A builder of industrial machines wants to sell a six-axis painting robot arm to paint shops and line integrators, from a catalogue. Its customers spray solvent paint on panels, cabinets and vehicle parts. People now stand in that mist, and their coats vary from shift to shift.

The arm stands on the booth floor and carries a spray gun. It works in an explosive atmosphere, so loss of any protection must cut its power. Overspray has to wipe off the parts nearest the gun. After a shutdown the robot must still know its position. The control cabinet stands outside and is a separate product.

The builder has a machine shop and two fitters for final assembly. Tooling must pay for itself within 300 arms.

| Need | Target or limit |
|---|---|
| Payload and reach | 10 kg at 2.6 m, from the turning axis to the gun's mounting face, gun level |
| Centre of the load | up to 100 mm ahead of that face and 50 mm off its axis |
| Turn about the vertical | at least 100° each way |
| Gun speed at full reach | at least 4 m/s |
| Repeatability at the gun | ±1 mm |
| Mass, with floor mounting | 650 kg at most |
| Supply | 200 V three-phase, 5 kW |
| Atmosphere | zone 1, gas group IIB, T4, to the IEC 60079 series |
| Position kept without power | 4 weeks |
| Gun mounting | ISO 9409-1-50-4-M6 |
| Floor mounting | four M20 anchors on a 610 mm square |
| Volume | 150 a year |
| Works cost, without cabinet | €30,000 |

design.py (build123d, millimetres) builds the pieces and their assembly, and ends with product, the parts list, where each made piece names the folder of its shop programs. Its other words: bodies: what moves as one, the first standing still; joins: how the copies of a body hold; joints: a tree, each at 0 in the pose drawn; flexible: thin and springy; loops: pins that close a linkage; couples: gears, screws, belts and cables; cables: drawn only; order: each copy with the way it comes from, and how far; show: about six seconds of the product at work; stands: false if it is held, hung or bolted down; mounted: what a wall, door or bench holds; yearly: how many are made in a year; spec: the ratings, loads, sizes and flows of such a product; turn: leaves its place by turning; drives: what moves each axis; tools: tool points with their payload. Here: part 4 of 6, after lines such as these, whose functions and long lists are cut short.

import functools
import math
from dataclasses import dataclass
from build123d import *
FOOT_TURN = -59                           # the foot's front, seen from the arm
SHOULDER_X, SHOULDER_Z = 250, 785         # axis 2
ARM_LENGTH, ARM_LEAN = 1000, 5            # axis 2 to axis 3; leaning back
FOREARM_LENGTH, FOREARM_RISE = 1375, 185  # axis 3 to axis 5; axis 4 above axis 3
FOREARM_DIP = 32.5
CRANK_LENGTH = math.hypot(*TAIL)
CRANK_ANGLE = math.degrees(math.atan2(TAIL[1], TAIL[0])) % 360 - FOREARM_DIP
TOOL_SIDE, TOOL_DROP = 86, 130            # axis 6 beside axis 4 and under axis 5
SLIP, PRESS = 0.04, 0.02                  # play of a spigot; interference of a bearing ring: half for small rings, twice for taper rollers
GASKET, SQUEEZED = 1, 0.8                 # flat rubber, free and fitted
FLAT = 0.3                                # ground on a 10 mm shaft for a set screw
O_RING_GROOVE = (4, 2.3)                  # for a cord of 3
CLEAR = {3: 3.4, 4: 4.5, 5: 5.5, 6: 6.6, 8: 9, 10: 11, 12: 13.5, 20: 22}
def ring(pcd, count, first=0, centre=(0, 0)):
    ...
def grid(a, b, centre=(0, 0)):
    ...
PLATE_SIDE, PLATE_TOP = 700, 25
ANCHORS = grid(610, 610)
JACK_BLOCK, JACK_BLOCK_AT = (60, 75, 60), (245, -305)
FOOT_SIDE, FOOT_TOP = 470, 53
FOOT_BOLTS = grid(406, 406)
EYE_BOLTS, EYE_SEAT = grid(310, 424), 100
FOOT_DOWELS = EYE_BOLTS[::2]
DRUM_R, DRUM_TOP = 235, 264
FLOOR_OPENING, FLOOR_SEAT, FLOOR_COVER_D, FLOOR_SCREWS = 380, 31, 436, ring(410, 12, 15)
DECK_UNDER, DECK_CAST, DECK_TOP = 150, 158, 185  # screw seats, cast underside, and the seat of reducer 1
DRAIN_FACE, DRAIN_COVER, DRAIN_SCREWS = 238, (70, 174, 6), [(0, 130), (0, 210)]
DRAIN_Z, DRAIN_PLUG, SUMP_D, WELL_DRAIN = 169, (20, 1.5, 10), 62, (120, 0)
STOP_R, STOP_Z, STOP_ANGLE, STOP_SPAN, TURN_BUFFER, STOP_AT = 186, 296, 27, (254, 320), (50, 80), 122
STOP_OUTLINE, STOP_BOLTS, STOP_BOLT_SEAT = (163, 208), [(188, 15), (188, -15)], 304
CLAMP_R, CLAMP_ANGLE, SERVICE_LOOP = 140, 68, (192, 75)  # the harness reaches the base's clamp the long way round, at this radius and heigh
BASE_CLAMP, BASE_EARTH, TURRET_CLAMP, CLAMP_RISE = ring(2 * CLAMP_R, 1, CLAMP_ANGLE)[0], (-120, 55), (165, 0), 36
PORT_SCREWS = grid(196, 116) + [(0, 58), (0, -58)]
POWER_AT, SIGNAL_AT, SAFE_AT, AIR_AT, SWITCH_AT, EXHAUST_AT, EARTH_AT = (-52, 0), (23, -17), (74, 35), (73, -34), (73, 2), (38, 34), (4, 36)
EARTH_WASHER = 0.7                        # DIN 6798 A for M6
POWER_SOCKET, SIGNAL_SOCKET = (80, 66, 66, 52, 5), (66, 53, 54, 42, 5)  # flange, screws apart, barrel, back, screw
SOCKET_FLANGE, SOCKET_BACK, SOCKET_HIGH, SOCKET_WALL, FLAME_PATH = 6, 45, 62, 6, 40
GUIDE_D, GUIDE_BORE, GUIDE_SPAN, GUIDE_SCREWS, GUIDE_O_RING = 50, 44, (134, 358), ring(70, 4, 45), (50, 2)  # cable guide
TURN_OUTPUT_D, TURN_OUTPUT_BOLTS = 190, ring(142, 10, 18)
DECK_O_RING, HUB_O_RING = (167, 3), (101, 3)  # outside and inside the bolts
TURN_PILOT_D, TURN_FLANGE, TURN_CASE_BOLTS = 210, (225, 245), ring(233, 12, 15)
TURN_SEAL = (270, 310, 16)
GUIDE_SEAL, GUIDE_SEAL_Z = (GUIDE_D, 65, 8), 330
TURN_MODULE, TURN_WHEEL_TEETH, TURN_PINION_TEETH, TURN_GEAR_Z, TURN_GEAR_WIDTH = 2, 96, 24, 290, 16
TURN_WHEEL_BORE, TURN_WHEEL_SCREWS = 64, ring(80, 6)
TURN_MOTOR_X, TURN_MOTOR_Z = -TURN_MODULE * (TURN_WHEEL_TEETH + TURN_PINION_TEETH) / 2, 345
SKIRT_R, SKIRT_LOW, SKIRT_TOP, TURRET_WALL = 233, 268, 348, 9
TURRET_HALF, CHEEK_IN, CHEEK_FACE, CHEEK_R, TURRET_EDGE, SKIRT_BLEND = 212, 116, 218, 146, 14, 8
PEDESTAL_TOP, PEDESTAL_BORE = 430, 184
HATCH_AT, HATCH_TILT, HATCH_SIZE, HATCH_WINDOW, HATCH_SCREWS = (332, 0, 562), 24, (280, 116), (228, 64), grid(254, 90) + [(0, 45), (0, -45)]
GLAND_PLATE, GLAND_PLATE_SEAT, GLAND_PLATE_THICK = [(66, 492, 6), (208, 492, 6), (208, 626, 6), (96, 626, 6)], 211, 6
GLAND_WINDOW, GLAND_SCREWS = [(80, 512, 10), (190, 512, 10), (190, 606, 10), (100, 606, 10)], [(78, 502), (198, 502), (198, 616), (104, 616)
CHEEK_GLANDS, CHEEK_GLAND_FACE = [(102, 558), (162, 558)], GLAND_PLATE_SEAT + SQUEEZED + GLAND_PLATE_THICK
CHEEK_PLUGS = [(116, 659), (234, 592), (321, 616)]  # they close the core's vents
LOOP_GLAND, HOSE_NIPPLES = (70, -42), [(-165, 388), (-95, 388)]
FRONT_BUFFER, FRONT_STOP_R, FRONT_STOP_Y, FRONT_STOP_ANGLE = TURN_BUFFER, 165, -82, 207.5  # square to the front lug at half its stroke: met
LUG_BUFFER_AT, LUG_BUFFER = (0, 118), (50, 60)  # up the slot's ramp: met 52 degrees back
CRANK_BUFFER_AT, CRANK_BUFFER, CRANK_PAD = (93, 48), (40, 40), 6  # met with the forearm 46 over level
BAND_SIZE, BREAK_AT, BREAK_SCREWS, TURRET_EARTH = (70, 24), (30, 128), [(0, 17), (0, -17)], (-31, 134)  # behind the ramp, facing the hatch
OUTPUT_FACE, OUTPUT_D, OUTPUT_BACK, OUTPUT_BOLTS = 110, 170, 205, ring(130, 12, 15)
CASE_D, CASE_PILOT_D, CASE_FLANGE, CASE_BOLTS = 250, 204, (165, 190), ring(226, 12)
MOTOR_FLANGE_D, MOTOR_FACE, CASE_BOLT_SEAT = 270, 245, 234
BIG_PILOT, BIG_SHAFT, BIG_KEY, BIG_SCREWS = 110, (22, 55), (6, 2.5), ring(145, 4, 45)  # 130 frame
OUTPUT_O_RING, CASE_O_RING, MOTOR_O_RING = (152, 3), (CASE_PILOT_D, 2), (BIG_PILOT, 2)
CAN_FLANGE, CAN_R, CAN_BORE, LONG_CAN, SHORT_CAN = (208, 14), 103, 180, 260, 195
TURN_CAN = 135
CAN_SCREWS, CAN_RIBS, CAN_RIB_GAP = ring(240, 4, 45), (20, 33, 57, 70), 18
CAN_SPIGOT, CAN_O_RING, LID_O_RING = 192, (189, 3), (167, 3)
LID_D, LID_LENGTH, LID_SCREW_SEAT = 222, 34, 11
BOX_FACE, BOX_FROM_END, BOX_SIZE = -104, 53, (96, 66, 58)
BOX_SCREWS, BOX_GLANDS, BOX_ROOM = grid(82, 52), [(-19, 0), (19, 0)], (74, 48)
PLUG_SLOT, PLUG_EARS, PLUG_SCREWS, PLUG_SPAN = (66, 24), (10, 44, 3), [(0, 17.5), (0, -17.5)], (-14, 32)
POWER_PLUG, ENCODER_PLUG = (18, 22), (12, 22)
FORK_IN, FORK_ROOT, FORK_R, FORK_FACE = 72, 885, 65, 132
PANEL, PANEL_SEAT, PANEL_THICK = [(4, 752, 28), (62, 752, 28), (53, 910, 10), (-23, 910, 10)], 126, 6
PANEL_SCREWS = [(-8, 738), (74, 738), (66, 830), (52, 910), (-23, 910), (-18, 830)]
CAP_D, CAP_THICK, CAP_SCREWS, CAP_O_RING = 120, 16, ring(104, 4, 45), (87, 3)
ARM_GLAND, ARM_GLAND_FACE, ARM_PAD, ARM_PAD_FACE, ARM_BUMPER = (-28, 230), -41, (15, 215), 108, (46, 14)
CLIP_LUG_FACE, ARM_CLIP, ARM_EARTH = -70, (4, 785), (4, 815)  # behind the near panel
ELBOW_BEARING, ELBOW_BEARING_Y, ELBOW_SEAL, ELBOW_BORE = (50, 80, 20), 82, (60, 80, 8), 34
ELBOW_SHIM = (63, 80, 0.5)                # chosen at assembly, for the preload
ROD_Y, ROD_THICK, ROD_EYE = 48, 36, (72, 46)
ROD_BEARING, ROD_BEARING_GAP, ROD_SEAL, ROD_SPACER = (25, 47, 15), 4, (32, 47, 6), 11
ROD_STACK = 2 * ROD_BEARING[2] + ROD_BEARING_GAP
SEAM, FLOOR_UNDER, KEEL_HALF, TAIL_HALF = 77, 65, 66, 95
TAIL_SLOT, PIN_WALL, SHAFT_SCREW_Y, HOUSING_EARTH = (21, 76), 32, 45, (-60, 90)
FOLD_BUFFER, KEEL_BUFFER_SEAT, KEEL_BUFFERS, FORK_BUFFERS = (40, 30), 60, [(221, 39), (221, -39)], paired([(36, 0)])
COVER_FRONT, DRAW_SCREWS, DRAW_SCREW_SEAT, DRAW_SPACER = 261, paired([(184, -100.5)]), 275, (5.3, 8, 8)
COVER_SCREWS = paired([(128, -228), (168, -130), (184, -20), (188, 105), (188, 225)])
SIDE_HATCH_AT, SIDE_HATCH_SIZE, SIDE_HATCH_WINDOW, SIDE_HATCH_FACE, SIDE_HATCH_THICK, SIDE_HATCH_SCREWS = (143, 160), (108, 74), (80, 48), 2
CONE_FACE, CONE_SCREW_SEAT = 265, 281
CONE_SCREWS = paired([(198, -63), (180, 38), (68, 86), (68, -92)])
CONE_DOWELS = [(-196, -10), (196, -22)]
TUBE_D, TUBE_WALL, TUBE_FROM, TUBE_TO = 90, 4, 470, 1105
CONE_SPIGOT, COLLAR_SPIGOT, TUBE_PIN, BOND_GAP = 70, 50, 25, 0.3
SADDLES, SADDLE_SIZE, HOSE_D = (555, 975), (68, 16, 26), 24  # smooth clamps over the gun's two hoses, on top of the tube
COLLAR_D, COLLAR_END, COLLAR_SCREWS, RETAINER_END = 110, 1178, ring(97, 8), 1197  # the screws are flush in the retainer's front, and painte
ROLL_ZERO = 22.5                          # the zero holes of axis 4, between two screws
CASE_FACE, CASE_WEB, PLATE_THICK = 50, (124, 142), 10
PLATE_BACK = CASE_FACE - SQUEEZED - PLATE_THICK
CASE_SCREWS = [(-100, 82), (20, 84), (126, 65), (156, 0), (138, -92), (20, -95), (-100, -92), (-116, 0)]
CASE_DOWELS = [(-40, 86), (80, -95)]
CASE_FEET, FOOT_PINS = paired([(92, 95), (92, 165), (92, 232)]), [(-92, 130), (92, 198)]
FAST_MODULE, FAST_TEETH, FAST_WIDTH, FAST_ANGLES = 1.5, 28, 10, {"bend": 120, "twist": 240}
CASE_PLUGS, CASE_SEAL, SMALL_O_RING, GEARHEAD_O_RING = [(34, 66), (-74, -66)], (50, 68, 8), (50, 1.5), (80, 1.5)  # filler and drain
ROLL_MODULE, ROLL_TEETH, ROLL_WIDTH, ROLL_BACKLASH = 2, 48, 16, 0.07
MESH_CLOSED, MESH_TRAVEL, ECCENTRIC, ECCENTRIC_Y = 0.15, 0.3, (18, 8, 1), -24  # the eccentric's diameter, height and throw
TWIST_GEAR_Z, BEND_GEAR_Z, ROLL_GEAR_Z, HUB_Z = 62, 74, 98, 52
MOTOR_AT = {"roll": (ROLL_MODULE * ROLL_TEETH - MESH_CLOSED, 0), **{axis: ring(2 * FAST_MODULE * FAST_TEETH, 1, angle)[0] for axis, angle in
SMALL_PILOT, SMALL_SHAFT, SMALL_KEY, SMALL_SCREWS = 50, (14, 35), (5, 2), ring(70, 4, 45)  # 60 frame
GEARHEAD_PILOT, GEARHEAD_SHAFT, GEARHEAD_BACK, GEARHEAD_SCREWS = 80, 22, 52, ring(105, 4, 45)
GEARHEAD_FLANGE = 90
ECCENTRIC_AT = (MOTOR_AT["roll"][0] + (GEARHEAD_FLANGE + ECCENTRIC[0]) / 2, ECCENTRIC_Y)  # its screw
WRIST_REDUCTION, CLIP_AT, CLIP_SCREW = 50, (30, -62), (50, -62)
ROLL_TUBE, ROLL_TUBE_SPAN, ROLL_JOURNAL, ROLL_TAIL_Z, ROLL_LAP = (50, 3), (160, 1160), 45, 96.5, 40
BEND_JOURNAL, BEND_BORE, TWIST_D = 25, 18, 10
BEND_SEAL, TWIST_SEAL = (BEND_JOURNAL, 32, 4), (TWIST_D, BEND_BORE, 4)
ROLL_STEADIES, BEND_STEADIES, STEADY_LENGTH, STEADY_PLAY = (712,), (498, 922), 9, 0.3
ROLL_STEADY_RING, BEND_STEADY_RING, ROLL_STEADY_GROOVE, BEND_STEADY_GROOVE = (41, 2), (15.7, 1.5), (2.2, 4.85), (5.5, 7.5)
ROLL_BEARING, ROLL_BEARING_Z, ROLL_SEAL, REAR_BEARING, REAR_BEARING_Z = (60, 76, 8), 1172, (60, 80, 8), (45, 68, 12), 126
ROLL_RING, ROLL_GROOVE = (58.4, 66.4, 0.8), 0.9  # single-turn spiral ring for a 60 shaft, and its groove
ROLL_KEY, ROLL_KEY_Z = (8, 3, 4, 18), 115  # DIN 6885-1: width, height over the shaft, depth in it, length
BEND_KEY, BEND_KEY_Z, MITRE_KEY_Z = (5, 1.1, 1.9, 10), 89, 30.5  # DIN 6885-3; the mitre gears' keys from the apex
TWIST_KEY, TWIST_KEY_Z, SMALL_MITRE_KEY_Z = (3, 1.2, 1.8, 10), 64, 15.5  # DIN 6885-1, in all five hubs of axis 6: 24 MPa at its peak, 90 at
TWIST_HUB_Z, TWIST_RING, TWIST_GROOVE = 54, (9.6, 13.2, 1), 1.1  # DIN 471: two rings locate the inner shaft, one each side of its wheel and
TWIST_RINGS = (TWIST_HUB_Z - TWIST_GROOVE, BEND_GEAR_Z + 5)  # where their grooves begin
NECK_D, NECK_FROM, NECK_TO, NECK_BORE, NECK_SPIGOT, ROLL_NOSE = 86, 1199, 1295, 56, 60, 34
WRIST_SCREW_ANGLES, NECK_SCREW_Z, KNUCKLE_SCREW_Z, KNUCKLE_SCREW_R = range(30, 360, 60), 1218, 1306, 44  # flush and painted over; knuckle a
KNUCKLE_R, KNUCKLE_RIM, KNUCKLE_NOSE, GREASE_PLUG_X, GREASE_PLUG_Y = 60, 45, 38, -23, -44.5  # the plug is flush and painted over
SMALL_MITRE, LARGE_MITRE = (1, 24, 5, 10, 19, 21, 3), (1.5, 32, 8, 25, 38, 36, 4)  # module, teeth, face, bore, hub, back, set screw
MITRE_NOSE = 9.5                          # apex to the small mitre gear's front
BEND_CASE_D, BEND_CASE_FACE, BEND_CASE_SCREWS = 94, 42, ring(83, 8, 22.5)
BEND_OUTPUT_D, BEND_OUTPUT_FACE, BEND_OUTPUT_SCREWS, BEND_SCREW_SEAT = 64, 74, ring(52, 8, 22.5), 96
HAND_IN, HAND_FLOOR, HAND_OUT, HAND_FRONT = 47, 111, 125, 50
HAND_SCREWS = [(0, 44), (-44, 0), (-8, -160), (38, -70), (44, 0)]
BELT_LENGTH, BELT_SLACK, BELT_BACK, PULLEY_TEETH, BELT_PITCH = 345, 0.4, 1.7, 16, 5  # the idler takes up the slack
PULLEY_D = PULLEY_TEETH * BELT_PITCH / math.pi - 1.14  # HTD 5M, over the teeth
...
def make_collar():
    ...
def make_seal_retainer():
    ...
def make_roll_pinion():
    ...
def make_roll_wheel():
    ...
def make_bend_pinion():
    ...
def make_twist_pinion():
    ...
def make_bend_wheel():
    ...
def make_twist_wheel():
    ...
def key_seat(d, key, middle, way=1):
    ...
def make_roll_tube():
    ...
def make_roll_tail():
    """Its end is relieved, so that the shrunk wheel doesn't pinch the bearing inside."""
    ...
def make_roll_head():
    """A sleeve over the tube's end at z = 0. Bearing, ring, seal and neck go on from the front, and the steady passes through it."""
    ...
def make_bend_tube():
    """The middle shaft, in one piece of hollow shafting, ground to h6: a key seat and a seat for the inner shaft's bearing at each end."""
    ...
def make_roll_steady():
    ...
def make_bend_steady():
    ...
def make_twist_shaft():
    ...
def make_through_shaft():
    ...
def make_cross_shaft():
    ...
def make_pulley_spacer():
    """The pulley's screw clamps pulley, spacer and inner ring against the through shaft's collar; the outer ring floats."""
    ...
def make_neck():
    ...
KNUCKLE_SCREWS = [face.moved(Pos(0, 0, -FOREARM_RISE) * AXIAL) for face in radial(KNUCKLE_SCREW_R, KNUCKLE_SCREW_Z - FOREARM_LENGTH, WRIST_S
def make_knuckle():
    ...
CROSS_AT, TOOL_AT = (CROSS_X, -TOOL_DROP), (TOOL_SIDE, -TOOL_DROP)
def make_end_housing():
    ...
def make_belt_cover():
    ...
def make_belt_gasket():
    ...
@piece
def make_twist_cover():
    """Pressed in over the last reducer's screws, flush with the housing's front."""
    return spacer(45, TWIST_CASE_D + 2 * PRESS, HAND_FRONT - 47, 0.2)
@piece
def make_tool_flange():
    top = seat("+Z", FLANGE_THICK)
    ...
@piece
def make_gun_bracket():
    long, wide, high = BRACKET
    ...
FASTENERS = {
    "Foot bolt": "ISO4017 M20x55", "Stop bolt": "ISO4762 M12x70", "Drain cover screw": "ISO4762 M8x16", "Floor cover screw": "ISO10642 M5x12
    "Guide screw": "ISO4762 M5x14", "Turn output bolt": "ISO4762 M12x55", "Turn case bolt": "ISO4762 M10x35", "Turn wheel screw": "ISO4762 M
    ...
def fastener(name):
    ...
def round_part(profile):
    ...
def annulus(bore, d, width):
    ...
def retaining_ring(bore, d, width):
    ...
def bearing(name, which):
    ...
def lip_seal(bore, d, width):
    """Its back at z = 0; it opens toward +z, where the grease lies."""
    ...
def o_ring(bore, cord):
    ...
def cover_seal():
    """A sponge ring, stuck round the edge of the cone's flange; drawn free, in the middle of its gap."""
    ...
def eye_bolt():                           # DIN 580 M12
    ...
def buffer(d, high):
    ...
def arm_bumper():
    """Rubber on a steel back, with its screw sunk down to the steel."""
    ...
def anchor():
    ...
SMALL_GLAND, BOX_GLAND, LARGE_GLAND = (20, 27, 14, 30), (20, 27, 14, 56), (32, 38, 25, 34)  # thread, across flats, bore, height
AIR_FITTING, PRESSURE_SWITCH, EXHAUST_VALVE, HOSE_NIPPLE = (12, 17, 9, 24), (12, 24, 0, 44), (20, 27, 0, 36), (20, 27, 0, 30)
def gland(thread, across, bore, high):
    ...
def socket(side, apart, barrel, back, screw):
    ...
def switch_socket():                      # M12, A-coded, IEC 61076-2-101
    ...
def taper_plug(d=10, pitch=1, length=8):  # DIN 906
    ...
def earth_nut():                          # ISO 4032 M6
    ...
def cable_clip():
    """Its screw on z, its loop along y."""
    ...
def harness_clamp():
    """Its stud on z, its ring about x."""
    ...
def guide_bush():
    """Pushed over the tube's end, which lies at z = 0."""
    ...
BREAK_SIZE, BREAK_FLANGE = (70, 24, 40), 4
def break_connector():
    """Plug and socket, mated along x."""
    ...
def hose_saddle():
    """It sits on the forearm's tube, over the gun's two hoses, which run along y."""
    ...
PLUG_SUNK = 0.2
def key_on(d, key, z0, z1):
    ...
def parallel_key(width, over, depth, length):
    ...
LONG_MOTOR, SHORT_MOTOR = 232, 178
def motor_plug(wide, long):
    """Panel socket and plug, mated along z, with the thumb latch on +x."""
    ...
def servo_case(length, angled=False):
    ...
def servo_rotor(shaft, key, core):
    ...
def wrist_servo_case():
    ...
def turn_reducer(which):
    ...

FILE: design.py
@piece
def shoulder_reducer(which):
    (low, high), pilot, out = CASE_FLANGE, CASE_PILOT_D - SLIP, OUTPUT_D - SLIP
    with BuildPart() as part:
        if which == "case":
            add(round_part([(170.1, 124), (pilot, 124), (pilot, low), (CASE_D, low), (CASE_D, high), (pilot, high), (pilot, 210), (170.1, 210), (170.1, 170.1), (182.1, 170.1), (182.1, 149.9), (170.1, 149.9)]))
            drilled("bolts", seat("+Z", high), CASE_BOLTS, CLEAR[10], high - low)
        elif which == "output":
            add(round_part([(0, OUTPUT_FACE), (out, OUTPUT_FACE), (out, 150), (182, 150), (182, 170), (out, 170), (out, OUTPUT_BACK), (40.1, OUTPUT_BACK), (40.1, 175.1), (50.1, 175.1), (50.1, 159.9), (0, 159.9)]))
            drilled("bolts", seat("+Z", OUTPUT_BACK), OUTPUT_BOLTS, 13, OUTPUT_BACK - OUTPUT_FACE)
        else:
            add(round_part([(0, 160), (50, 160), (50, 175), (40, 175), (40, 232), (BIG_SHAFT[0], 232), (BIG_SHAFT[0], 188), (0, 188)]))
            keyway(BIG_SHAFT[0], BIG_KEY, 188, 232)
    return part.part


@piece
def gearhead(which):
    back, tip = GEARHEAD_BACK, PLATE_BACK - ROLL_GEAR_Z - ROLL_WIDTH
    with BuildPart() as part:
        if which == "case":
            add([prism(seat("+Z", 0), oblong(GEARHEAD_FLANGE, GEARHEAD_FLANGE, 8), 10), prism(seat("+Z", back - 12), oblong(62, 62, 5), 12),
                 round_part([(0, -32), (56, -32), (56, -12), (GEARHEAD_PILOT - SLIP, -12), (GEARHEAD_PILOT - SLIP, 5), (84, 5), (84, back - 10), (0, back - 10)])])
            add(round_part([(0, -32), (30.1, -32), (30.1, -20.1), (44.1, -20.1), (44.1, 20.1), (26.1, 20.1), (26.1, back - 3.5), (SMALL_PILOT, back - 3.5), (SMALL_PILOT, back), (0, back)]), mode=Mode.SUBTRACT)
            drilled("screws", seat("+Z", 10), GEARHEAD_SCREWS, CLEAR[6], 10)
            tapped("motor screws", seat("+Z", back), SMALL_SCREWS, 5, 10)
        elif which == "output":
            add([round_part([(0, tip), (GEARHEAD_SHAFT - 0.01, tip), (GEARHEAD_SHAFT - 0.01, tip + 32), (30, tip + 32), (30, -20), (44, -20), (44, 10), (0, 10)]), key_on(GEARHEAD_SHAFT, BIG_KEY, tip + 2, tip + 30)])
        else:
            add(round_part([(0, 10.1), (44, 10.1), (44, 20), (26, 20), (26, back - 8), (SMALL_SHAFT[0], back - 8), (SMALL_SHAFT[0], 16), (0, 16)]))
            keyway(SMALL_SHAFT[0], SMALL_KEY, 16, back - 8)
    return part.part


@piece
def bend_reducer(which):
    low, top, back = BEND_CASE_FACE, BEND_OUTPUT_FACE, LARGE_MITRE[5]
    with BuildPart() as part:
        if which == "case":
            add(round_part([(34.1, low), (BEND_CASE_D - SLIP, low), (BEND_CASE_D - SLIP, low + 8), (72, low + 8), (72, 70), (64.1, 70), (64.1, 62.1), (68.1, 62.1), (68.1, 55.9), (44.1, 55.9), (44.1, 49.9), (34.1, 49.9)]))
            drilled("screws", seat("+Z", low + 8), BEND_CASE_SCREWS, CLEAR[4], 8)
        elif which == "output":
            add(round_part([(34.1, 56), (68, 56), (68, 62), (BEND_OUTPUT_D - SLIP, 62), (BEND_OUTPUT_D - SLIP, top), (34.1, top)]))
            tapped("screws", seat("+Z", top), BEND_OUTPUT_SCREWS, 4, 9)
        else:
            add(round_part([(16, 21), (BEND_JOURNAL - 0.01, 21), (BEND_JOURNAL - 0.01, back), (34, back), (34, 50), (44, 50), (44, 55.8), (34, 55.8), (34, 68), (16, 68)]))
            key_seat(BEND_JOURNAL, BEND_KEY, MITRE_KEY_Z)
    return part.part


@piece
def twist_reducer(which):
    low, back = TWIST_CASE_FACE, CROSS_X + SMALL_MITRE[5]
    with BuildPart() as part:
        if which == "case":
            add(round_part([(13.1, back + 1), (27, back + 1), (27, low), (TWIST_CASE_D - SLIP, low), (TWIST_CASE_D - SLIP, 47), (44.1, 47), (44.1, 36.1), (48.1, 36.1), (48.1, 27.9), (36.1, 27.9), (36.1, 19.9), (13.1, 19.9)]))
            drilled("screws", seat("+Z", 47), TWIST_CASE_SCREWS, CLEAR[3], 47 - low)
            spot_faced("counterbores", seat("+Z", 43), TWIST_CASE_SCREWS, 6, 4)
        elif which == "output":
            add(round_part([(0, 28), (48, 28), (48, 36), (44, 36), (44, HAND_FRONT), (12, HAND_FRONT), (12, HAND_FRONT - 4), (0, HAND_FRONT - 4)]))
            tapped("screws", seat("+Z", HAND_FRONT), TWIST_OUTPUT_SCREWS, 4, 8)
        else:
            add(round_part([(0, CROSS_X + MITRE_NOSE), (TWIST_D - 0.01, CROSS_X + MITRE_NOSE), (TWIST_D - 0.01, back), (13, back), (13, 20), (36, 20), (36, 27.8), (0, 27.8)]))
            screw_flat(CROSS_X + MITRE_NOSE, back - 0.5)
            key_seat(TWIST_D, TWIST_KEY, CROSS_X + SMALL_MITRE_KEY_Z)
    return part.part


def on_back_cone(r, up, across=0):
    return Vector(r + up * math.sqrt(0.5), across, r - up * math.sqrt(0.5))


@piece
def mitre_blank(module, teeth, face, bore, hub, back, screw):
    """The apex at the origin, the set screw from +y."""
    r = module * teeth / 2
    inner, tip, rim = 1 - face * math.sqrt(0.5) / r, on_back_cone(r, module), on_back_cone(r, -2.2 * module)
    with BuildPart() as part:
        add(spun([(bore / 2, rim.Z * inner), (rim.X * inner, rim.Z * inner), (tip.X * inner, tip.Z * inner), (tip.X, tip.Z), (rim.X, rim.Z), (hub / 2, rim.Z), (hub / 2, back - 0.6),
                  (bore * 0.6 + 0.4, back - 0.6), (bore * 0.6 + 0.4, back), (bore / 2, back)]))
        keyway(bore, BEND_KEY if bore == BEND_JOURNAL else TWIST_KEY, 0, back)
        tapped("set screw", seat("+Y", hub / 2), [(0, back - screw - 0.5)], screw, (hub - bore) / 2 + 0.5, through=True)
    return part.part


def mitre_gear(sizes):
    """A tooth gap lies on +x."""
    (module, teeth, face, *_), angle = sizes, math.radians(20)
    r = module * teeth / 2
    virtual, involute = r * math.sqrt(2), lambda a: math.tan(a) - a
    half_gap = lambda up: (math.pi * module / 4 + 0.09 * module) / virtual - involute(angle) + involute(math.acos(min(1, virtual * math.cos(angle) / (virtual + up))))
    flank = [((virtual + up) * math.cos(half_gap(up)) - virtual, (virtual + up) * math.sin(half_gap(up))) for up in (-1.25 * module, -0.5 * module, 0.3 * module, 1.1 * module)]
    gap = [on_back_cone(r, u, -a) for u, a in flank[::-1]] + [on_back_cone(r, u, a) for u, a in flank]
    cutter = Solid.make_loft([Wire.make_polygon([p * f for p in gap]) for f in (0.92 - face / virtual, 1.08)], ruled=True)
    with BuildPart() as part:
        add(mitre_blank(*sizes))
        add([cutter.rotate(Axis.Z, 360 * k / teeth) for k in range(teeth)], mode=Mode.SUBTRACT)
    return part.part


@functools.cache
def pulley():
    end = PULLEY_END - HAND_FLOOR
    with BuildPart() as part:
        add(round_part([(TWIST_D, 0), (13, 0), (13, PULLEY_HUB), (29, PULLEY_HUB), (29, 1.4), (PULLEY_D, 1.4), (PULLEY_D, 11), (29, 11), (29, 11.8), (14, 11.8), (14, end), (TWIST_D, end)]))
        add([prism(seat("+Z", 1.4), disc(3.1, spot), 9.6) for spot in ring(PULLEY_D - 1.1, PULLEY_TEETH)], mode=Mode.SUBTRACT)
        add(Solid.make_box(2, 7, end - PULLEY_HUB, Plane((PULLEY_FLAT + 0.02, -3.5, PULLEY_HUB))))
    return part.part


IDLER_SEAT = HAND_FLOOR + 6.5


@piece
def idler():
    floor = seat("+Y", HAND_FLOOR)
    with BuildPart() as part:
        add([prism(floor, disc(16, IDLER_AT), 2), prism(floor.lifted(1.2), disc(IDLER_D, IDLER_AT), 10)])
        drilled("screw", seat("+Y", IDLER_SEAT), [IDLER_SCREW], CLEAR[4], IDLER_SEAT - HAND_FLOOR)
        spot_faced("counterbore", seat("+Y", IDLER_SEAT), [IDLER_SCREW], 7.5, 6)
    return part.part


@functools.cache
def belt():
    wheels, on = [(0, 0, PULLEY_D / 2), (*CROSS_AT, PULLEY_D / 2), (*IDLER_AT, -IDLER_D / 2 - BELT_BACK)], seat("+Y", HAND_FLOOR + 1.7)
    with BuildPart() as part:
        add(prism(on, grown(wheels, BELT_BACK), 9))
        add(prism(on, wheels, 9), mode=Mode.SUBTRACT)
    return part.part


# ---- Where things stand
HOME = Location()
BASE = Rot(0, 0, FOOT_TURN)
PORT_PLATE = BASE * PORT.places(up=SQUEEZED)[0] * Rot(0, 0, 180)
EARTH = PORT_PLATE * Pos(*EARTH_AT, 0)
HARNESS = BASE * Rot(0, 0, CLAMP_ANGLE + 180)  # the harness runs along its x through the base's clamp
SHOULDER = Pos(SHOULDER_X, 0, SHOULDER_Z)
NEAR, FAR = SHOULDER * Rot(90, 0, 0), SHOULDER * Rot(0, 0, 180) * Rot(90, 0, 0)
ARM, CRANK = SHOULDER * Rot(0, -ARM_LEAN, 0), SHOULDER * Rot(0, -CRANK_ANGLE, 0)
OUTPUTS = [ARM * Rot(90, 0, 0), CRANK * Rot(-90, 0, 0)]
TURN_MOTOR = Pos(TURN_MOTOR_X, 0, TURN_MOTOR_Z) * Rot(0, 0, 180)
TURN_ROTOR = TURN_MOTOR * Rot(0, 0, 180 / TURN_PINION_TEETH)
TURN_PINION = TURN_ROTOR * Pos(0, 0, TURN_GEAR_Z - 1 - TURN_MOTOR_Z)
MOTORS = [TURN_MOTOR, NEAR * Pos(0, 0, MOTOR_FACE), FAR * Pos(0, 0, MOTOR_FACE)]
CANS = [TURN_MOTOR * Pos(0, 0, PEDESTAL_TOP - TURN_MOTOR_Z), *MOTORS[1:]]
CAN_LENGTHS = [TURN_CAN, LONG_CAN, SHORT_CAN]
BOXES = [can * box_seat(length).places(up=SQUEEZED)[0] for can, length in zip(CANS, CAN_LENGTHS)]
POWER_PLUGS, ENCODER_PLUGS = ([box * Rot(0, 0, turn) * Pos(*BOX_GLANDS[1], -SQUEEZED) for box, turn in zip(BOXES[1:], turns)] for turns in ((180, 0), (0, 180)))
ROD = Pos((CRANK * Pos(CRANK_LENGTH, 0, 0)).position) * Rot(0, -ARM_LEAN, 0) * Pos(0, ROD_Y, 0)
PINS = [ROD * Pos(0, -ROD_STACK / 2, 0) * Rot(90, 0, 0), ROD * Pos(0, ROD_STACK / 2, ARM_LENGTH) * Rot(-90, 0, 0)]
FOREARM = Pos((ARM * Pos(0, 0, ARM_LENGTH)).position) * Rot(0, FOREARM_DIP, 0)
ELBOW_SIDES = [ARM * Pos(0, 0, ARM_LENGTH) * Rot(90, 0, 0), ARM * Pos(0, 0, ARM_LENGTH) * Rot(0, 0, 180) * Rot(90, 0, 0)]
FOLD_STOPS = [FOREARM * place for place in seat("-Z", KEEL_BUFFER_SEAT).places(KEEL_BUFFERS)] + [ARM * place for place in FORK_STOP.places(FORK_BUFFERS)]
SHAFTS = FOREARM * AXIAL
WRIST = FOREARM * Pos(FOREARM_LENGTH, 0, FOREARM_RISE)
HAND = WRIST * Rot(0, -FOREARM_DIP, 0)
BEND_AXIS, CROSS_AXIS = WRIST * Rot(-90, 0, 0), HAND * Pos(CROSS_X, 0, -TOOL_DROP) * Rot(-90, 0, 0)
TOOL_AXIS = HAND * seat("+X", 0, TOOL_AT).places()[0]
THROUGH_SHAFT, CROSS_SHAFT = BEND_AXIS * Rot(0, 0, -180 / SMALL_MITRE[1]), CROSS_AXIS * Rot(0, 0, 180)  # their flats under the gears' set screws
UNDER_COVER = Pos(0, 0, -(GASKET + SQUEEZED) / 2)  # a gasket lies as far in its seat as in its cover
FLANGE = TOOL_AXIS * Pos(0, 0, HAND_FRONT)


def on(frame, face, spots=((0, 0),), up=0):
    return [frame * place for place in face.places(spots, up)]


def top(frame, z, spots=((0, 0),)):
    return on(frame, seat("+Z", z), spots)


def axial(z, spot=(0, 0), way=1, turn=0):
    return SHAFTS * Pos(*spot, z) * Rot(0, 0, turn) * Rot(90 - 90 * way, 0, 0)


def meshing(frame, axis, mate, teeth=None):
    """A mitre gear at the frame's origin; the second of a pair is turned by half a pitch."""
    return frame * Location(Plane((0, 0, 0), x_dir=mate, z_dir=axis)) * Rot(0, 0, 180 / teeth if teeth else 0)


def set_screw(gear, part, name, flat=0):
    """Where the gear's set screw stands with its tip on the shaft."""
    hole = next(f for f in FEATURES[id(part)] if f.get("name") == "set screw")
    return gear * hole["on"].places(hole["spots"], 0.5 - hole["depth"] - flat + int(FASTENERS[name].split("x")[1]))[0]


PINION_TURN = {"roll": 180 / ROLL_TEETH, **{axis: 2 * angle + 180 + 180 / FAST_TEETH for axis, angle in FAST_ANGLES.items()}}
GEARHEAD = axial(PLATE_BACK, MOTOR_AT["roll"], -1)
WRIST_FACES = {"roll": PLATE_BACK - GEARHEAD_BACK, "bend": PLATE_BACK, "twist": PLATE_BACK}
WRIST_MOTORS = [axial(z, MOTOR_AT[axis], -1, 180 * (axis == "roll")) for axis, z in WRIST_FACES.items()]
WRIST_ROTORS = [axial(z, MOTOR_AT[axis], -1, PINION_TURN[axis]) for axis, z in WRIST_FACES.items()]
ROLL_PINION, BEND_PINION, TWIST_PINION = (axial(z, MOTOR_AT[axis], -1, PINION_TURN[axis]) for axis, z in
                                          (("roll", ROLL_GEAR_Z + ROLL_WIDTH), ("bend", BEND_GEAR_Z + FAST_WIDTH), ("twist", TWIST_GEAR_Z + FAST_WIDTH)))
ROLL_WHEEL, BEND_WHEEL, TWIST_WHEEL = axial(ROLL_GEAR_Z), axial(BEND_GEAR_Z), axial(TWIST_GEAR_Z + FAST_WIDTH, way=-1, turn=180)
CLIPS = [axial(PLATE_BACK, CLIP_SCREW, -1), on(ARM, seat("-Y", CLIP_LUG_FACE), [ARM_CLIP])[0] * Rot(0, 0, 180)]
CLAMPS = [on(HARNESS, seat("-Z", DECK_CAST + 1), [(-CLAMP_R, 0)])[0], Pos(*TURRET_CLAMP, SKIRT_TOP)]
EARTH_POINTS = [on(frame, face, [spot])[0] for frame, face, spot in (
    (BASE, seat("-Z", DECK_CAST + 1), BASE_EARTH), (HOME, BAND, TURRET_EARTH), (ARM, seat("-Y", CLIP_LUG_FACE), ARM_EARTH), (FOREARM, seat("+Z", SEAM), HOUSING_EARTH))]
EARTH_SEATS = [EARTH * Rot(180, 0, 0), EARTH * Pos(0, 0, 6), *EARTH_POINTS]  # bare metal, then the toothed washer, then the lug
FLOOR_COVER, BREAK = on(BASE, seat("-Z", FLOOR_SEAT), up=SQUEEZED)[0], BAND.places([BREAK_AT])[0]

BUMPER, SADDLE_PLACES = on(ARM, seat("+X", ARM_PAD_FACE), [ARM_PAD])[0], on(SHAFTS, seat("+Y", TUBE_D / 2), [(0, z) for z in SADDLES])
TUBE_PINS = [on(SHAFTS, face, up=-12.2)[0] for z in (TUBE_FROM + TUBE_PIN, TUBE_TO - TUBE_PIN) for face in radial(TUBE_D / 2, z, (0, 180))]
WRIST_SCREWS = [on(SHAFTS, face)[0] for face in radial(NECK_D / 2, NECK_SCREW_Z, WRIST_SCREW_ANGLES)] + [on(WRIST, face)[0] for face in KNUCKLE_SCREWS]
ZERO_PLUGS = [on(frame, face, up=-PLUG_SUNK)[0] for frame, face in (
    (axial(COLLAR_END), *radial(COLLAR_D / 2, 7, [ROLL_ZERO])), (axial(NECK_FROM), *radial(NECK_D / 2, 7, [ROLL_ZERO])), (WRIST, seat("+Z", KNUCKLE_R, (0, KNUCKLE_RIM - 5.5))),
    (HAND, seat("+Z", 52.8, (0, HAND_IN + 15))), (HAND, seat("+X", HAND_FRONT, (TOOL_SIDE, TWIST_CASE_D / 2 + 7 - TOOL_DROP))))]
TOOL_APEX = HAND * Pos(CROSS_X, *TOOL_AT)
LARGE_MITRES = [meshing(WRIST, (-1, 0, 0), (0, 1, 0)), meshing(WRIST, (0, 1, 0), (-1, 0, 0), LARGE_MITRE[1])]
SMALL_MITRES = [meshing(WRIST, (-1, 0, 0), (0, -1, 0)), meshing(WRIST, (0, -1, 0), (-1, 0, 0), SMALL_MITRE[1]),
                meshing(TOOL_APEX, (0, -1, 0), (1, 0, 0)), meshing(TOOL_APEX, (1, 0, 0), (0, -1, 0), SMALL_MITRE[1])]
BEARING_PLACES = {
    "Elbow bearing": [side * Pos(0, 0, ELBOW_BEARING_Y + ELBOW_BEARING[2]) * Rot(180, 0, 0) for side in ELBOW_SIDES],
    "Rod bearing": [pin * Pos(0, 0, -ROD_STACK / 2) * Rot(flip, 0, 0) * Pos(0, 0, ROD_BEARING_GAP / 2) for pin in PINS for flip in (0, 180)],
    "Roll bearing": [axial(ROLL_BEARING_Z)], "Roll rear bearing": [axial(REAR_BEARING_Z)],
    "Bend front bearing": [axial(FOREARM_LENGTH - LARGE_MITRE[5], way=-1)], "Bend rear bearing": [axial(ROLL_TAIL_Z + 0.5)],
    "Twist shaft bearing": [axial(FOREARM_LENGTH - SMALL_MITRE[5], way=-1), axial(BEND_GEAR_Z)],
    "Roll steady bearing": [axial(z) for z in ROLL_STEADIES], "Bend steady bearing": [axial(z) for z in BEND_STEADIES],
    "Wrist bearing": [BEND_AXIS * Pos(0, 0, -SMALL_MITRE[5] - 6), BEND_AXIS * Pos(0, 0, THROUGH_BEARING_Y), CROSS_AXIS * Pos(0, 0, TOOL_SIDE - SMALL_MITRE[5] - 6)],
    "Pulley bearing": [CROSS_AXIS * Pos(0, 0, HAND_FLOOR - 9)]}


def rings(name, which):
    return [place * bearing(name, which) for place in BEARING_PLACES[name]]


def laid(size, frames, face):
    """O-rings on the floors of their grooves or rebates."""
    depth = O_RING_GROOVE[1] if size[1] == 3 else rebate(size)[1]
    return [on(frame, face, up=size[1] / 2 - depth)[0] * o_ring(*size) for frame in frames]


def fitted(name, *groups):
    return [place * fastener(name) for places in groups for place in places]


if __name__ == "__main__":
    small_gland, large_gland, floor_anchor, end_bush = gland(*SMALL_GLAND), gland(*LARGE_GLAND), anchor(), guide_bush()
    small_mitre, large_mitre, big_rotor, wrist_rotor = mitre_gear(SMALL_MITRE), mitre_gear(LARGE_MITRE), servo_rotor(BIG_SHAFT, BIG_KEY, (66, 140)), servo_rotor(SMALL_SHAFT, SMALL_KEY, (32, 80))
    in_forearm = lambda spots: [(u, y) for y, u in spots]
    assembly = Compound(children=[
        BASE * make_floor_plate(),  # Floor plate-1
        BASE * Pos(*JACK_BLOCK_AT, PLATE_TOP) * make_jack_block(),  # Jack block-1
        *[place * floor_anchor for place in top(BASE, PLATE_TOP, ANCHORS)],  # Floor anchor
        BASE * make_base(),  # Base-1
        *fitted("Foot dowel", top(BASE, PLATE_TOP - 22, FOOT_DOWELS)),  # Foot dowel
        *[place * annulus(21, 37, 3) for place in top(BASE, FOOT_TOP, FOOT_BOLTS)],  # Foot washer
        *fitted("Foot bolt", top(BASE, FOOT_TOP + 3, FOOT_BOLTS)),  # Foot bolt
        *[place * Rot(0, 0, 70) * eye_bolt() for place in top(BASE, EYE_SEAT, EYE_BOLTS)],  # Eye bolt
        FLOOR_COVER * UNDER_COVER * make_floor_gasket(),  # Floor gasket-1
        FLOOR_COVER * make_floor_cover(),  # Floor cover-1
        *fitted("Floor cover screw", top(FLOOR_COVER, 4, FLOOR_SCREWS)),  # Floor cover screw
        on(BASE, DRAIN, [(0, DRAIN_Z)], -0.5)[0] * taper_plug(*DRAIN_PLUG),  # Drain plug-1
        on(BASE, DRAIN)[0] * make_drain_cover(),  # Drain cover-1
        *fitted("Drain cover screw", on(BASE, DRAIN, DRAIN_SCREWS, DRAIN_COVER[2])),  # Drain cover screw
        BASE * Pos(0, 0, STOP_SPAN[0]) * make_stop_block(),  # Stop block-1
        *fitted("Stop bolt", top(BASE, STOP_BOLT_SEAT, STOP_BOLTS)),  # Stop bolt
        *[on(BASE, face)[0] * buffer(*TURN_BUFFER) for face in STOP_FACES],  # Turn buffer
        PORT_PLATE * UNDER_COVER * make_connector_gasket(),  # Connector gasket-1
        PORT_PLATE * make_connector_plate(),  # Connector plate-1
        *fitted("Connector plate screw", top(PORT_PLATE, 6, PORT_SCREWS)),  # Connector plate screw
        PORT_PLATE * Pos(*POWER_AT, 6) * socket(*POWER_SOCKET),  # Power socket-1
        PORT_PLATE * Pos(*SIGNAL_AT, 6) * socket(*SIGNAL_SOCKET),  # Signal socket-1
        PORT_PLATE * Pos(*SAFE_AT, 6) * switch_socket(),  # Switch socket-1
        *fitted("Power socket screw", top(PORT_PLATE, 6 + SOCKET_FLANGE, grid(POWER_SOCKET[1], POWER_SOCKET[1], POWER_AT))),  # Power socket screw
        *fitted("Signal socket screw", top(PORT_PLATE, 6 + SOCKET_FLANGE, grid(SIGNAL_SOCKET[1], SIGNAL_SOCKET[1], SIGNAL_AT))),  # Signal socket screw
        PORT_PLATE * Pos(*EXHAUST_AT, 6) * gland(*EXHAUST_VALVE),  # Exhaust valve-1
        *[place * annulus(6.4, 11, EARTH_WASHER) for place in EARTH_SEATS],  # Earth washer
        *[place * Pos(0, 0, EARTH_WASHER) * annulus(6.4, 11, 1) for place in EARTH_SEATS],  # Earth lug
        *fitted("Earth screw", *(top(place, EARTH_WASHER + 1) for place in EARTH_POINTS)),  # Earth screw
        *fitted("Earth bolt", on(EARTH, seat("-Z", -1 - EARTH_WASHER))),  # Earth bolt
        EARTH * Pos(0, 0, 7 + EARTH_WASHER) * earth_nut(),  # Earth nut-1
        PORT_PLATE * Pos(*AIR_AT, 6) * gland(*AIR_FITTING),  # Purge air fitting-1
        PORT_PLATE * Pos(*SWITCH_AT, 0) * Rot(180, 0, 0) * gland(*PRESSURE_SWITCH),  # Pressure switch-1
        BASE * Pos(0, 0, DECK_UNDER) * make_cable_guide(),  # Cable guide-1
        *fitted("Guide screw", on(BASE, seat("-Z", DECK_UNDER - 6), GUIDE_SCREWS)),  # Guide screw
        *laid(GUIDE_O_RING, [BASE], seat("-Z", DECK_UNDER)),  # Guide O-ring
        *[seat(way, z).places()[0] * end_bush for way, z in zip(("-Z", "+Z"), GUIDE_SPAN)],  # Guide bush
        *[place * harness_clamp() for place in CLAMPS],  # Harness clamp
        *laid(DECK_O_RING, [BASE], seat("+Z", DECK_TOP)),  # Deck O-ring
        *laid(HUB_O_RING, [BASE * Pos(0, 0, DECK_TOP - OUTPUT_FACE), *OUTPUTS], seat("+Z", OUTPUT_FACE)),  # Hub O-ring
        Pos(0, 0, DRUM_TOP) * Rot(180, 0, 0) * lip_seal(*TURN_SEAL),  # Turn seal-1
        BASE * turn_reducer("output"),  # Turn reducer output-1
        HOME * turn_reducer("case"),  # Turn reducer case-1
        HOME * turn_reducer("input"),  # Turn reducer input-1
        *fitted("Turn output bolt", on(BASE, seat("-Z", DECK_UNDER), TURN_OUTPUT_BOLTS)),  # Turn output bolt
        *fitted("Turn case bolt", on(HOME, seat("-Z", TURN_FLANGE[0]), TURN_CASE_BOLTS)),  # Turn case bolt
        Pos(0, 0, TURN_GEAR_Z) * make_turn_wheel(),  # Turn wheel-1
        *fitted("Turn wheel screw", top(HOME, TURN_GEAR_Z + 9, TURN_WHEEL_SCREWS)),  # Turn wheel screw
        HOME * make_turret(),  # Turret-1
        Pos(0, 0, GUIDE_SEAL_Z + GUIDE_SEAL[2]) * Rot(180, 0, 0) * lip_seal(*GUIDE_SEAL),  # Guide seal-1
        *[Pos(0, side * (GLAND_PLATE_SEAT + SQUEEZED / 2) + GASKET / 2, 0) * Rot(90, 0, 0) * make_gland_gasket() for side in (-1, 1)],  # Gland gasket
        *[Pos(0, y, 0) * Rot(90, 0, 0) * make_gland_plate() for y in (GLAND_PLATE_THICK - CHEEK_GLAND_FACE, CHEEK_GLAND_FACE)],  # Gland plate
        *fitted("Gland plate screw", *(side.places(GLAND_SCREWS) for side in sides("Y", CHEEK_GLAND_FACE))),  # Gland plate screw
        *[place * taper_plug() for place in seat("-Y", -TURRET_HALF).places(CHEEK_PLUGS, -0.5)],  # Cheek plug
        BREAK * break_connector(),  # Break connector-1
        *fitted("Break connector screw", top(BREAK, BREAK_FLANGE, BREAK_SCREWS)),  # Break connector screw
        HATCH.places(up=SQUEEZED)[0] * UNDER_COVER * make_hatch_gasket(),  # Hatch gasket-1
        HATCH.places(up=SQUEEZED)[0] * make_turret_hatch(),  # Turret hatch-1
        *fitted("Turret hatch screw", HATCH.places(HATCH_SCREWS, SQUEEZED + 4)),  # Turret hatch screw
        FRONT_STOP.places()[0] * buffer(*FRONT_BUFFER),  # Front buffer-1
        RAMP.places([LUG_BUFFER_AT])[0] * buffer(*LUG_BUFFER),  # Lug buffer-1
        RAMP.places([CRANK_BUFFER_AT], CRANK_PAD)[0] * buffer(*CRANK_BUFFER),  # Crank buffer-1
        BUMPER * arm_bumper(),  # Arm bumper-1
        *fitted("Bumper screw", top(BUMPER, 3)),  # Bumper screw
        *[place * taper_plug() for place in FILLER.places(up=-1.5) + [on(motor, rim, up=-0.5)[0] for motor in MOTORS[1:] for rim in GREASE_SEATS]],  # Reducer plug
        TURN_MOTOR * servo_case(SHORT_MOTOR, True),  # Turn motor-1
        MOTORS[1] * servo_case(LONG_MOTOR),  # Shoulder motor-1
        MOTORS[2] * servo_case(SHORT_MOTOR),  # Elbow motor-1
        TURN_ROTOR * big_rotor,  # Turn rotor-1
        MOTORS[1] * big_rotor,  # Shoulder rotor-1
        MOTORS[2] * big_rotor,  # Elbow rotor-1
        *fitted("Motor screw", *(top(motor, 12, BIG_SCREWS) for motor in MOTORS)),  # Motor screw
        *laid(MOTOR_O_RING, MOTORS, seat("+Z", 0)),  # Motor O-ring
        *[place * motor_plug(*POWER_PLUG) for place in POWER_PLUGS],  # Motor plug
        *[place * motor_plug(*ENCODER_PLUG) for place in ENCODER_PLUGS],  # Encoder plug
        *fitted("Plug screw", *(top(place, PLUG_EARS[2], PLUG_SCREWS) for pair in zip(POWER_PLUGS, ENCODER_PLUGS) for place in pair)),  # Plug screw
        TURN_PINION * make_turn_pinion(),  # Turn pinion-1
        *laid(CAN_O_RING, CANS, seat("-Z", 0)),  # Can O-ring
        *laid(LID_O_RING, [can * Pos(0, 0, length) for can, length in zip(CANS, CAN_LENGTHS)], seat("+Z", 0)),  # Lid O-ring
        CANS[0] * make_turn_can(),  # Turn can-1
        CANS[1] * make_long_can(),  # Long can-1
        CANS[2] * make_short_can(),  # Short can-1
        *fitted("Can screw", *(top(can, CAN_FLANGE[1], CAN_SCREWS) for can in CANS)),  # Can screw
        *[can * Pos(0, 0, length) * make_can_lid() for can, length in zip(CANS, CAN_LENGTHS)],  # Can lid
        *[can * Pos(0, 0, length + LID_SCREW_SEAT) * annulus(6.7, 11, 1) for can, length in zip(CANS, CAN_LENGTHS)],  # Lid washer
        *fitted("Lid screw", *(top(can, length + LID_SCREW_SEAT + 1) for can, length in zip(CANS, CAN_LENGTHS))),  # Lid screw
        *[box * UNDER_COVER * make_box_gasket() for box in BOXES],  # Box gasket
        BOXES[0] * make_blanking_plate(),  # Blanking plate-1
        *fitted("Blanking screw", top(BOXES[0], 4, BOX_SCREWS)),  # Blanking screw
        *[box * make_terminal_box() for box in BOXES[1:]],  # Terminal box
        *fitted("Box screw", *(top(box, BOX_SIZE[2], BOX_SCREWS) for box in BOXES[1:])),  # Box screw
        *[place * gland(*BOX_GLAND) for box in BOXES[1:] for place in top(box, BOX_SIZE[2], BOX_GLANDS)],  # Box gland
        *[place * small_gland for side in sides("Y", CHEEK_GLAND_FACE) for place in side.places(CHEEK_GLANDS)],  # Cheek gland
        *[place * gland(*HOSE_NIPPLE) for place in HOSE_SEAT.places(HOSE_NIPPLES)],  # Hose nipple
        Pos(*LOOP_GLAND, SLOT_FLOOR) * large_gland,  # Loop gland-1
        on(ARM, seat("-X", ARM_GLAND_FACE), [ARM_GLAND])[0] * large_gland,  # Loop gland-2
        *[side * shoulder_reducer("case") for side in (NEAR, FAR)],  # Shoulder reducer case
        *[output * shoulder_reducer("output") for output in OUTPUTS],  # Shoulder reducer output
        *[side * shoulder_reducer("input") for side in (NEAR, FAR)],  # Shoulder reducer input
        *fitted("Output bolt", *(top(output, OUTPUT_BACK, OUTPUT_BOLTS) for output in OUTPUTS)),  # Output bolt
        *laid(OUTPUT_O_RING, OUTPUTS, seat("+Z", OUTPUT_FACE)),  # Output O-ring
        *laid(CASE_O_RING, (NEAR, FAR), seat("-Z", CASE_FLANGE[1])),  # Case O-ring
        *[motor * make_motor_flange() for motor in MOTORS[1:]],  # Motor flange
        *fitted("Case bolt", *(top(side, CASE_BOLT_SEAT, CASE_BOLTS) for side in (NEAR, FAR))),  # Case bolt
        ARM * make_lower_arm(),  # Lower arm-1
        *[ARM * Pos(0, side * (PANEL_SEAT + SQUEEZED / 2) + GASKET / 2, 0) * Rot(90, 0, 0) * make_panel_gasket() for side in (-1, 1)],  # Panel gasket
        ARM * Pos(0, -PANEL_SEAT - SQUEEZED, 0) * Rot(90, 0, 0) * make_near_panel(),  # Near panel-1
        ARM * Pos(0, PANEL_SEAT + SQUEEZED, 0) * Rot(0, 0, 180) * Rot(90, 0, 0) * make_far_panel(),  # Far panel-1
        *fitted("Panel screw", *(on(ARM, side, PANEL_SCREWS, SQUEEZED + PANEL_THICK) for side in sides("Y", PANEL_SEAT))),  # Panel screw
        *[side * Pos(0, 0, FORK_FACE) * make_elbow_cap() for side in ELBOW_SIDES],  # Elbow cap
        *laid(CAP_O_RING, ELBOW_SIDES, seat("+Z", FORK_FACE)),  # Cap O-ring
        *fitted("Cap screw", *(top(side, FORK_FACE + CAP_THICK - 7, CAP_SCREWS) for side in ELBOW_SIDES)),  # Cap screw
        *[side * Pos(0, 0, FORK_IN) * lip_seal(*ELBOW_SEAL) for side in ELBOW_SIDES],  # Elbow seal
        *[side * Pos(0, 0, KEEL_HALF) * make_elbow_spacer() for side in ELBOW_SIDES],  # Elbow spacer
        *[side * Pos(0, 0, ELBOW_BEARING_Y + ELBOW_BEARING[2]) * annulus(*ELBOW_SHIM) for side in ELBOW_SIDES],  # Elbow shim
        *rings("Elbow bearing", "inner"),  # Elbow bearing inner
        *rings("Elbow bearing", "outer"),  # Elbow bearing outer
        FOREARM * Rot(90, 0, 0) * make_elbow_shaft(),  # Elbow shaft-1
        *fitted("Shaft set screw", on(FOREARM, seat("-Z", -ELBOW_BEARING[0] / 2 + 1.5 - 20), [(0, -SHAFT_SCREW_Y), (0, SHAFT_SCREW_Y)])),  # Shaft set screw
        CRANK * make_crank(),  # Crank-1
        ROD * make_rod(),  # Rod-1
        *[pin * make_rod_pin() for pin in PINS],  # Rod pin
        *[pin * Pos(0, 0, -ROD_STACK - ROD_SPACER) * make_rod_spacer() for pin in PINS],  # Rod spacer
        *[pin * Pos(0, 0, -ROD_BEARING[2] - ROD_BEARING_GAP) * make_rod_sleeve() for pin in PINS],  # Rod sleeve
        *rings("Rod bearing", "inner"),  # Rod bearing inner
        *rings("Rod bearing", "outer"),  # Rod bearing outer
        *[place * Pos(0, 0, ROD_BEARING[2] + ROD_SEAL[2]) * Rot(180, 0, 0) * lip_seal(*ROD_SEAL) for place in BEARING_PLACES["Rod bearing"]],  # Rod seal
        *fitted("Rod plug", *(on(ROD, face, up=-0.2) for face in ROD_GREASE)),  # Rod plug
        FOREARM * make_elbow_housing(),  # Elbow housing-1
        *[place * buffer(*FOLD_BUFFER) for place in FOLD_STOPS],  # Fold buffer
        SHAFTS * make_gear_case(),  # Gear case-1
        axial(CASE_SEAL_Z, way=-1) * lip_seal(*CASE_SEAL),  # Case seal-1
        *fitted("Key hole plug", on(SHAFTS, seat("+Y", KEY_HOLE_SEAT), KEY_HOLES)),  # Key hole plug
        *fitted("Gear case bolt", on(FOREARM, seat("-Z", SEAM - 9), in_forearm(CASE_FEET))),  # Gear case bolt
        *fitted("Dowel", top(FOREARM, SEAM - 8, in_forearm(FOOT_PINS)), top(SHAFTS, CONE_FACE - 10, CONE_DOWELS)),  # Dowel
        FOREARM * Pos(0, 0, SEAM + SQUEEZED) * UNDER_COVER * make_cover_gasket(),  # Cover gasket-1
        SHAFTS * cover_seal(),  # Cover seal-1
        SHAFTS * make_teardrop_cover(),  # Teardrop cover-1
        *[place * annulus(*DRAW_SPACER) for place in top(SHAFTS, COVER_FRONT, DRAW_SCREWS)],  # Draw spacer
        *fitted("Draw screw", top(SHAFTS, DRAW_SCREW_SEAT, DRAW_SCREWS)),  # Draw screw
        *fitted("Cover screw", on(FOREARM, seat("-Z", SEAM - 7), in_forearm(COVER_SCREWS))),  # Cover screw
        *[on(SHAFTS, hatch, up=SQUEEZED)[0] * UNDER_COVER * make_side_hatch_gasket() for hatch in SIDE_HATCHES],  # Side hatch gasket
        *[on(SHAFTS, hatch, up=SQUEEZED)[0] * make_side_hatch() for hatch in SIDE_HATCHES],  # Side hatch
        *fitted("Side hatch screw", *(on(SHAFTS, hatch, SIDE_HATCH_SCREWS, SQUEEZED + SIDE_HATCH_THICK) for hatch in SIDE_HATCHES)),  # Side hatch screw
        *fitted("Test plug", *(on(SHAFTS, plug) for plug in TEST_PLUGS)),  # Test plug
        SHAFTS * make_cone(),  # Cone-1
        *fitted("Cone screw", top(SHAFTS, CONE_SCREW_SEAT, CONE_SCREWS)),  # Cone screw
        axial(TUBE_FROM) * make_forearm_tube(),  # Forearm tube-1
        axial(TUBE_TO) * make_collar(),  # Collar-1
        *fitted("Tube pin", TUBE_PINS),  # Tube pin
        *[place * hose_saddle() for place in SADDLE_PLACES],  # Hose saddle
        *fitted("Saddle screw", *(top(place, SADDLE_SIZE[2]) for place in SADDLE_PLACES)),  # Saddle screw
        axial(COLLAR_END) * make_seal_retainer(),  # Seal retainer-1
        axial(RETAINER_END - 5, way=-1) * lip_seal(*ROLL_SEAL),  # Roll seal-1
        *fitted("Collar screw", top(SHAFTS, RETAINER_END, COLLAR_SCREWS)),  # Collar screw
        axial(PLATE_BACK) * make_motor_plate(),  # Motor plate-1
        axial(CASE_FACE) * UNDER_COVER * make_plate_gasket(),  # Plate gasket-1
        *[place * taper_plug() for place in on(SHAFTS, seat("-Z", PLATE_BACK), CASE_PLUGS)],  # Gear case plug
        *fitted("Plate dowel", top(SHAFTS, PLATE_BACK, CASE_DOWELS)),  # Plate dowel
        *fitted("Plate screw", on(SHAFTS, seat("-Z", PLATE_BACK), CASE_SCREWS)),  # Plate screw
        *[clip * cable_clip() for clip in CLIPS],  # Cable clip
        *fitted("Clip screw", *(top(clip, 2) for clip in CLIPS)),  # Clip screw
        *laid(GEARHEAD_O_RING, [GEARHEAD], seat("+Z", 0)),  # Gearhead O-ring
        *laid(SMALL_O_RING, WRIST_MOTORS[1:], seat("+Z", 0)),  # Wrist motor O-ring
        GEARHEAD * gearhead("case"),  # Roll gearhead case-1
        GEARHEAD * Rot(0, 0, -PINION_TURN["roll"]) * gearhead("output"),  # Roll gearhead output-1
        GEARHEAD * Rot(0, 0, -PINION_TURN["roll"]) * gearhead("input"),  # Roll gearhead input-1
        *fitted("Gearhead screw", top(GEARHEAD, 10, GEARHEAD_SCREWS)),  # Gearhead screw
        axial(PLATE_BACK, ECCENTRIC_AT, -1, 180) * Pos(0, -ECCENTRIC[2], 0) * make_mesh_eccentric(),  # Mesh eccentric-1
        *fitted("Eccentric screw", top(axial(PLATE_BACK, ECCENTRIC_AT, -1), ECCENTRIC[1])),  # Eccentric screw
        *[motor * wrist_servo_case() for motor in WRIST_MOTORS],  # Wrist motor
        *[rotor * wrist_rotor for rotor in WRIST_ROTORS],  # Wrist rotor
        *fitted("Wrist motor screw", *(top(motor, 8, SMALL_SCREWS) for motor in WRIST_MOTORS)),  # Wrist motor screw
        ROLL_PINION * make_roll_pinion(),  # Roll pinion-1
        BEND_PINION * make_bend_pinion(),  # Bend pinion-1
        TWIST_PINION * make_twist_pinion(),  # Twist pinion-1
        ROLL_WHEEL * make_roll_wheel(),  # Roll wheel-1
        BEND_WHEEL * make_bend_wheel(),  # Bend wheel-1
        TWIST_WHEEL * make_twist_wheel(),  # Twist wheel-1
        *fitted("Pinion set screw", [set_screw(TURN_PINION, make_turn_pinion(), "Pinion set screw")]),  # Pinion set screw
        *fitted("Gear set screw", [set_screw(place, gear, "Gear set screw", FLAT * (place is TWIST_WHEEL)) for place, gear in (
            (BEND_PINION, make_bend_pinion()), (TWIST_PINION, make_twist_pinion()), (BEND_WHEEL, make_bend_wheel()), (TWIST_WHEEL, make_twist_wheel()),
            *((place, mitre_blank(*LARGE_MITRE)) for place in LARGE_MITRES))]),  # Gear set screw

        axial(ROLL_KEY_Z, (ROLL_JOURNAL / 2, 0)) * parallel_key(*ROLL_KEY),  # Roll key-1
        *[place * Pos(BEND_JOURNAL / 2, 0, 0) * parallel_key(*BEND_KEY) for place in (axial(BEND_KEY_Z), *(gear * Pos(0, 0, MITRE_KEY_Z) for gear in LARGE_MITRES))],  # Bend key
        axial(ROLL_TAIL_Z) * make_roll_tail(),  # Roll tail-1
        axial(ROLL_TUBE_SPAN[0]) * make_roll_tube(),  # Roll tube-1
        axial(ROLL_TUBE_SPAN[1]) * make_roll_head(),  # Roll head-1
        *[axial(z) * make_roll_steady() for z in ROLL_STEADIES],  # Roll steady
        *[axial(z + sum(ROLL_STEADY_GROOVE) / 2) * o_ring(*ROLL_STEADY_RING) for z in ROLL_STEADIES],  # Roll steady O-ring
        *rings("Roll steady bearing", "inner"),  # Roll steady bearing inner
        *rings("Roll steady bearing", "outer"),  # Roll steady bearing outer
        axial(BEND_GEAR_Z) * make_bend_tube(),  # Bend tube-1
        axial(ROLL_TAIL_Z + 12, way=-1) * lip_seal(*BEND_SEAL),  # Bend seal-1
        *[axial(z) * make_bend_steady() for z in BEND_STEADIES],  # Bend steady
        *[axial(z + sum(BEND_STEADY_GROOVE) / 2) * o_ring(*BEND_STEADY_RING) for z in BEND_STEADIES],  # Bend steady O-ring
        *rings("Bend steady bearing", "inner"),  # Bend steady bearing inner
        *rings("Bend steady bearing", "outer"),  # Bend steady bearing outer
        axial(BEND_GEAR_Z + 11.5, way=-1) * lip_seal(*TWIST_SEAL),  # Twist seal-1
        axial(HUB_Z) * make_twist_shaft(),  # Twist shaft-1
        *[axial(z + (TWIST_GROOVE - TWIST_RING[2]) * (z < BEND_GEAR_Z)) * retaining_ring(*TWIST_RING) for z in TWIST_RINGS],  # Twist retaining ring
        *[place * Pos(TWIST_D / 2, 0, 0) * parallel_key(*TWIST_KEY) for place in (*(gear * Pos(0, 0, SMALL_MITRE_KEY_Z) for gear in SMALL_MITRES), axial(TWIST_KEY_Z, turn=180))],  # Twist key
        axial(ROLL_BEARING_Z + ROLL_BEARING[2]) * retaining_ring(*ROLL_RING),  # Roll retaining ring-1
        *rings("Roll bearing", "inner"),  # Roll bearing inner
        *rings("Roll bearing", "outer"),  # Roll bearing outer
        *rings("Roll rear bearing", "inner"),  # Roll rear bearing inner
        *rings("Roll rear bearing", "outer"),  # Roll rear bearing outer
        *rings("Bend front bearing", "inner"),  # Bend front bearing inner
        *rings("Bend front bearing", "outer"),  # Bend front bearing outer
        *rings("Bend rear bearing", "inner"),  # Bend rear bearing inner
        *rings("Bend rear bearing", "outer"),  # Bend rear bearing outer
        *rings("Twist shaft bearing", "inner"),  # Twist shaft bearing inner
        *rings("Twist shaft bearing", "outer"),  # Twist shaft bearing outer
        axial(NECK_FROM) * make_neck(),  # Neck-1
        *fitted("Wrist screw", WRIST_SCREWS),  # Wrist screw
        WRIST * make_knuckle(),  # Knuckle-1
        *fitted("Grease plug", on(WRIST, seat("-Y", GREASE_PLUG_Y), [(GREASE_PLUG_X, 0)])),  # Grease plug
        *[place * large_mitre for place in LARGE_MITRES],  # Large mitre gear
        *[place * small_mitre for place in SMALL_MITRES],  # Small mitre gear
        *fitted("Mitre set screw", [set_screw(place, mitre_blank(*SMALL_MITRE), "Mitre set screw", FLAT) for place in SMALL_MITRES]),  # Mitre set screw
        THROUGH_SHAFT * make_through_shaft(),  # Through shaft-1
        CROSS_SHAFT * make_cross_shaft(),  # Cross shaft-1
        *rings("Wrist bearing", "inner"),  # Wrist bearing inner
        *rings("Wrist bearing", "outer"),  # Wrist bearing outer
        *rings("Pulley bearing", "inner"),  # Pulley bearing inner
        *rings("Pulley bearing", "outer"),  # Pulley bearing outer
        BEND_AXIS * bend_reducer("case"),  # Bend reducer case-1
        LARGE_MITRES[1] * bend_reducer("input"),  # Bend reducer input-1
        HAND * Rot(-90, 0, 0) * bend_reducer("output"),  # Bend reducer output-1
        *fitted("Bend case screw", top(BEND_AXIS, BEND_CASE_FACE + 8, BEND_CASE_SCREWS)),  # Bend case screw
        HAND * make_end_housing(),  # End housing-1
        *fitted("Bend output screw", on(HAND, seat("+Y", BEND_SCREW_SEAT), BEND_OUTPUT_SCREWS)),  # Bend output screw
        THROUGH_SHAFT * Pos(0, 0, THROUGH_BEARING_Y + 6) * make_pulley_spacer(),  # Pulley spacer-1
        *[axis * Pos(0, 0, HAND_FLOOR) * pulley() for axis in (THROUGH_SHAFT, CROSS_SHAFT)],  # Pulley
        *[axis * Pos(0, 0, PULLEY_END) * annulus(4.3, 12, 1) for axis in (BEND_AXIS, CROSS_AXIS)],  # Pulley washer
        *fitted("Pulley screw", *(top(axis, PULLEY_END + 1) for axis in (BEND_AXIS, CROSS_AXIS))),  # Pulley screw
        HAND * belt(),  # Belt-1
        HAND * idler(),  # Belt idler-1
        *fitted("Idler screw", on(HAND, seat("+Y", IDLER_SEAT), [IDLER_SCREW])),  # Idler screw
        HAND * Pos(0, HAND_OUT + (SQUEEZED + GASKET) / 2, 0) * Rot(90, 0, 0) * make_belt_gasket(),  # Belt gasket-1
        on(HAND, seat("+Y", HAND_OUT + SQUEEZED))[0] * make_belt_cover(),  # Belt cover-1
        *fitted("Belt cover screw", on(HAND, seat("+Y", HAND_OUT + SQUEEZED + 4), HAND_SCREWS)),  # Belt cover screw
        TOOL_AXIS * twist_reducer("case"),  # Twist reducer case-1
        TOOL_AXIS * Rot(0, 0, 180 + 180 / SMALL_MITRE[1]) * twist_reducer("input"),  # Twist reducer input-1
        TOOL_AXIS * twist_reducer("output"),  # Twist reducer output-1
        *fitted("Twist case screw", top(TOOL_AXIS, 43, TWIST_CASE_SCREWS)),  # Twist case screw
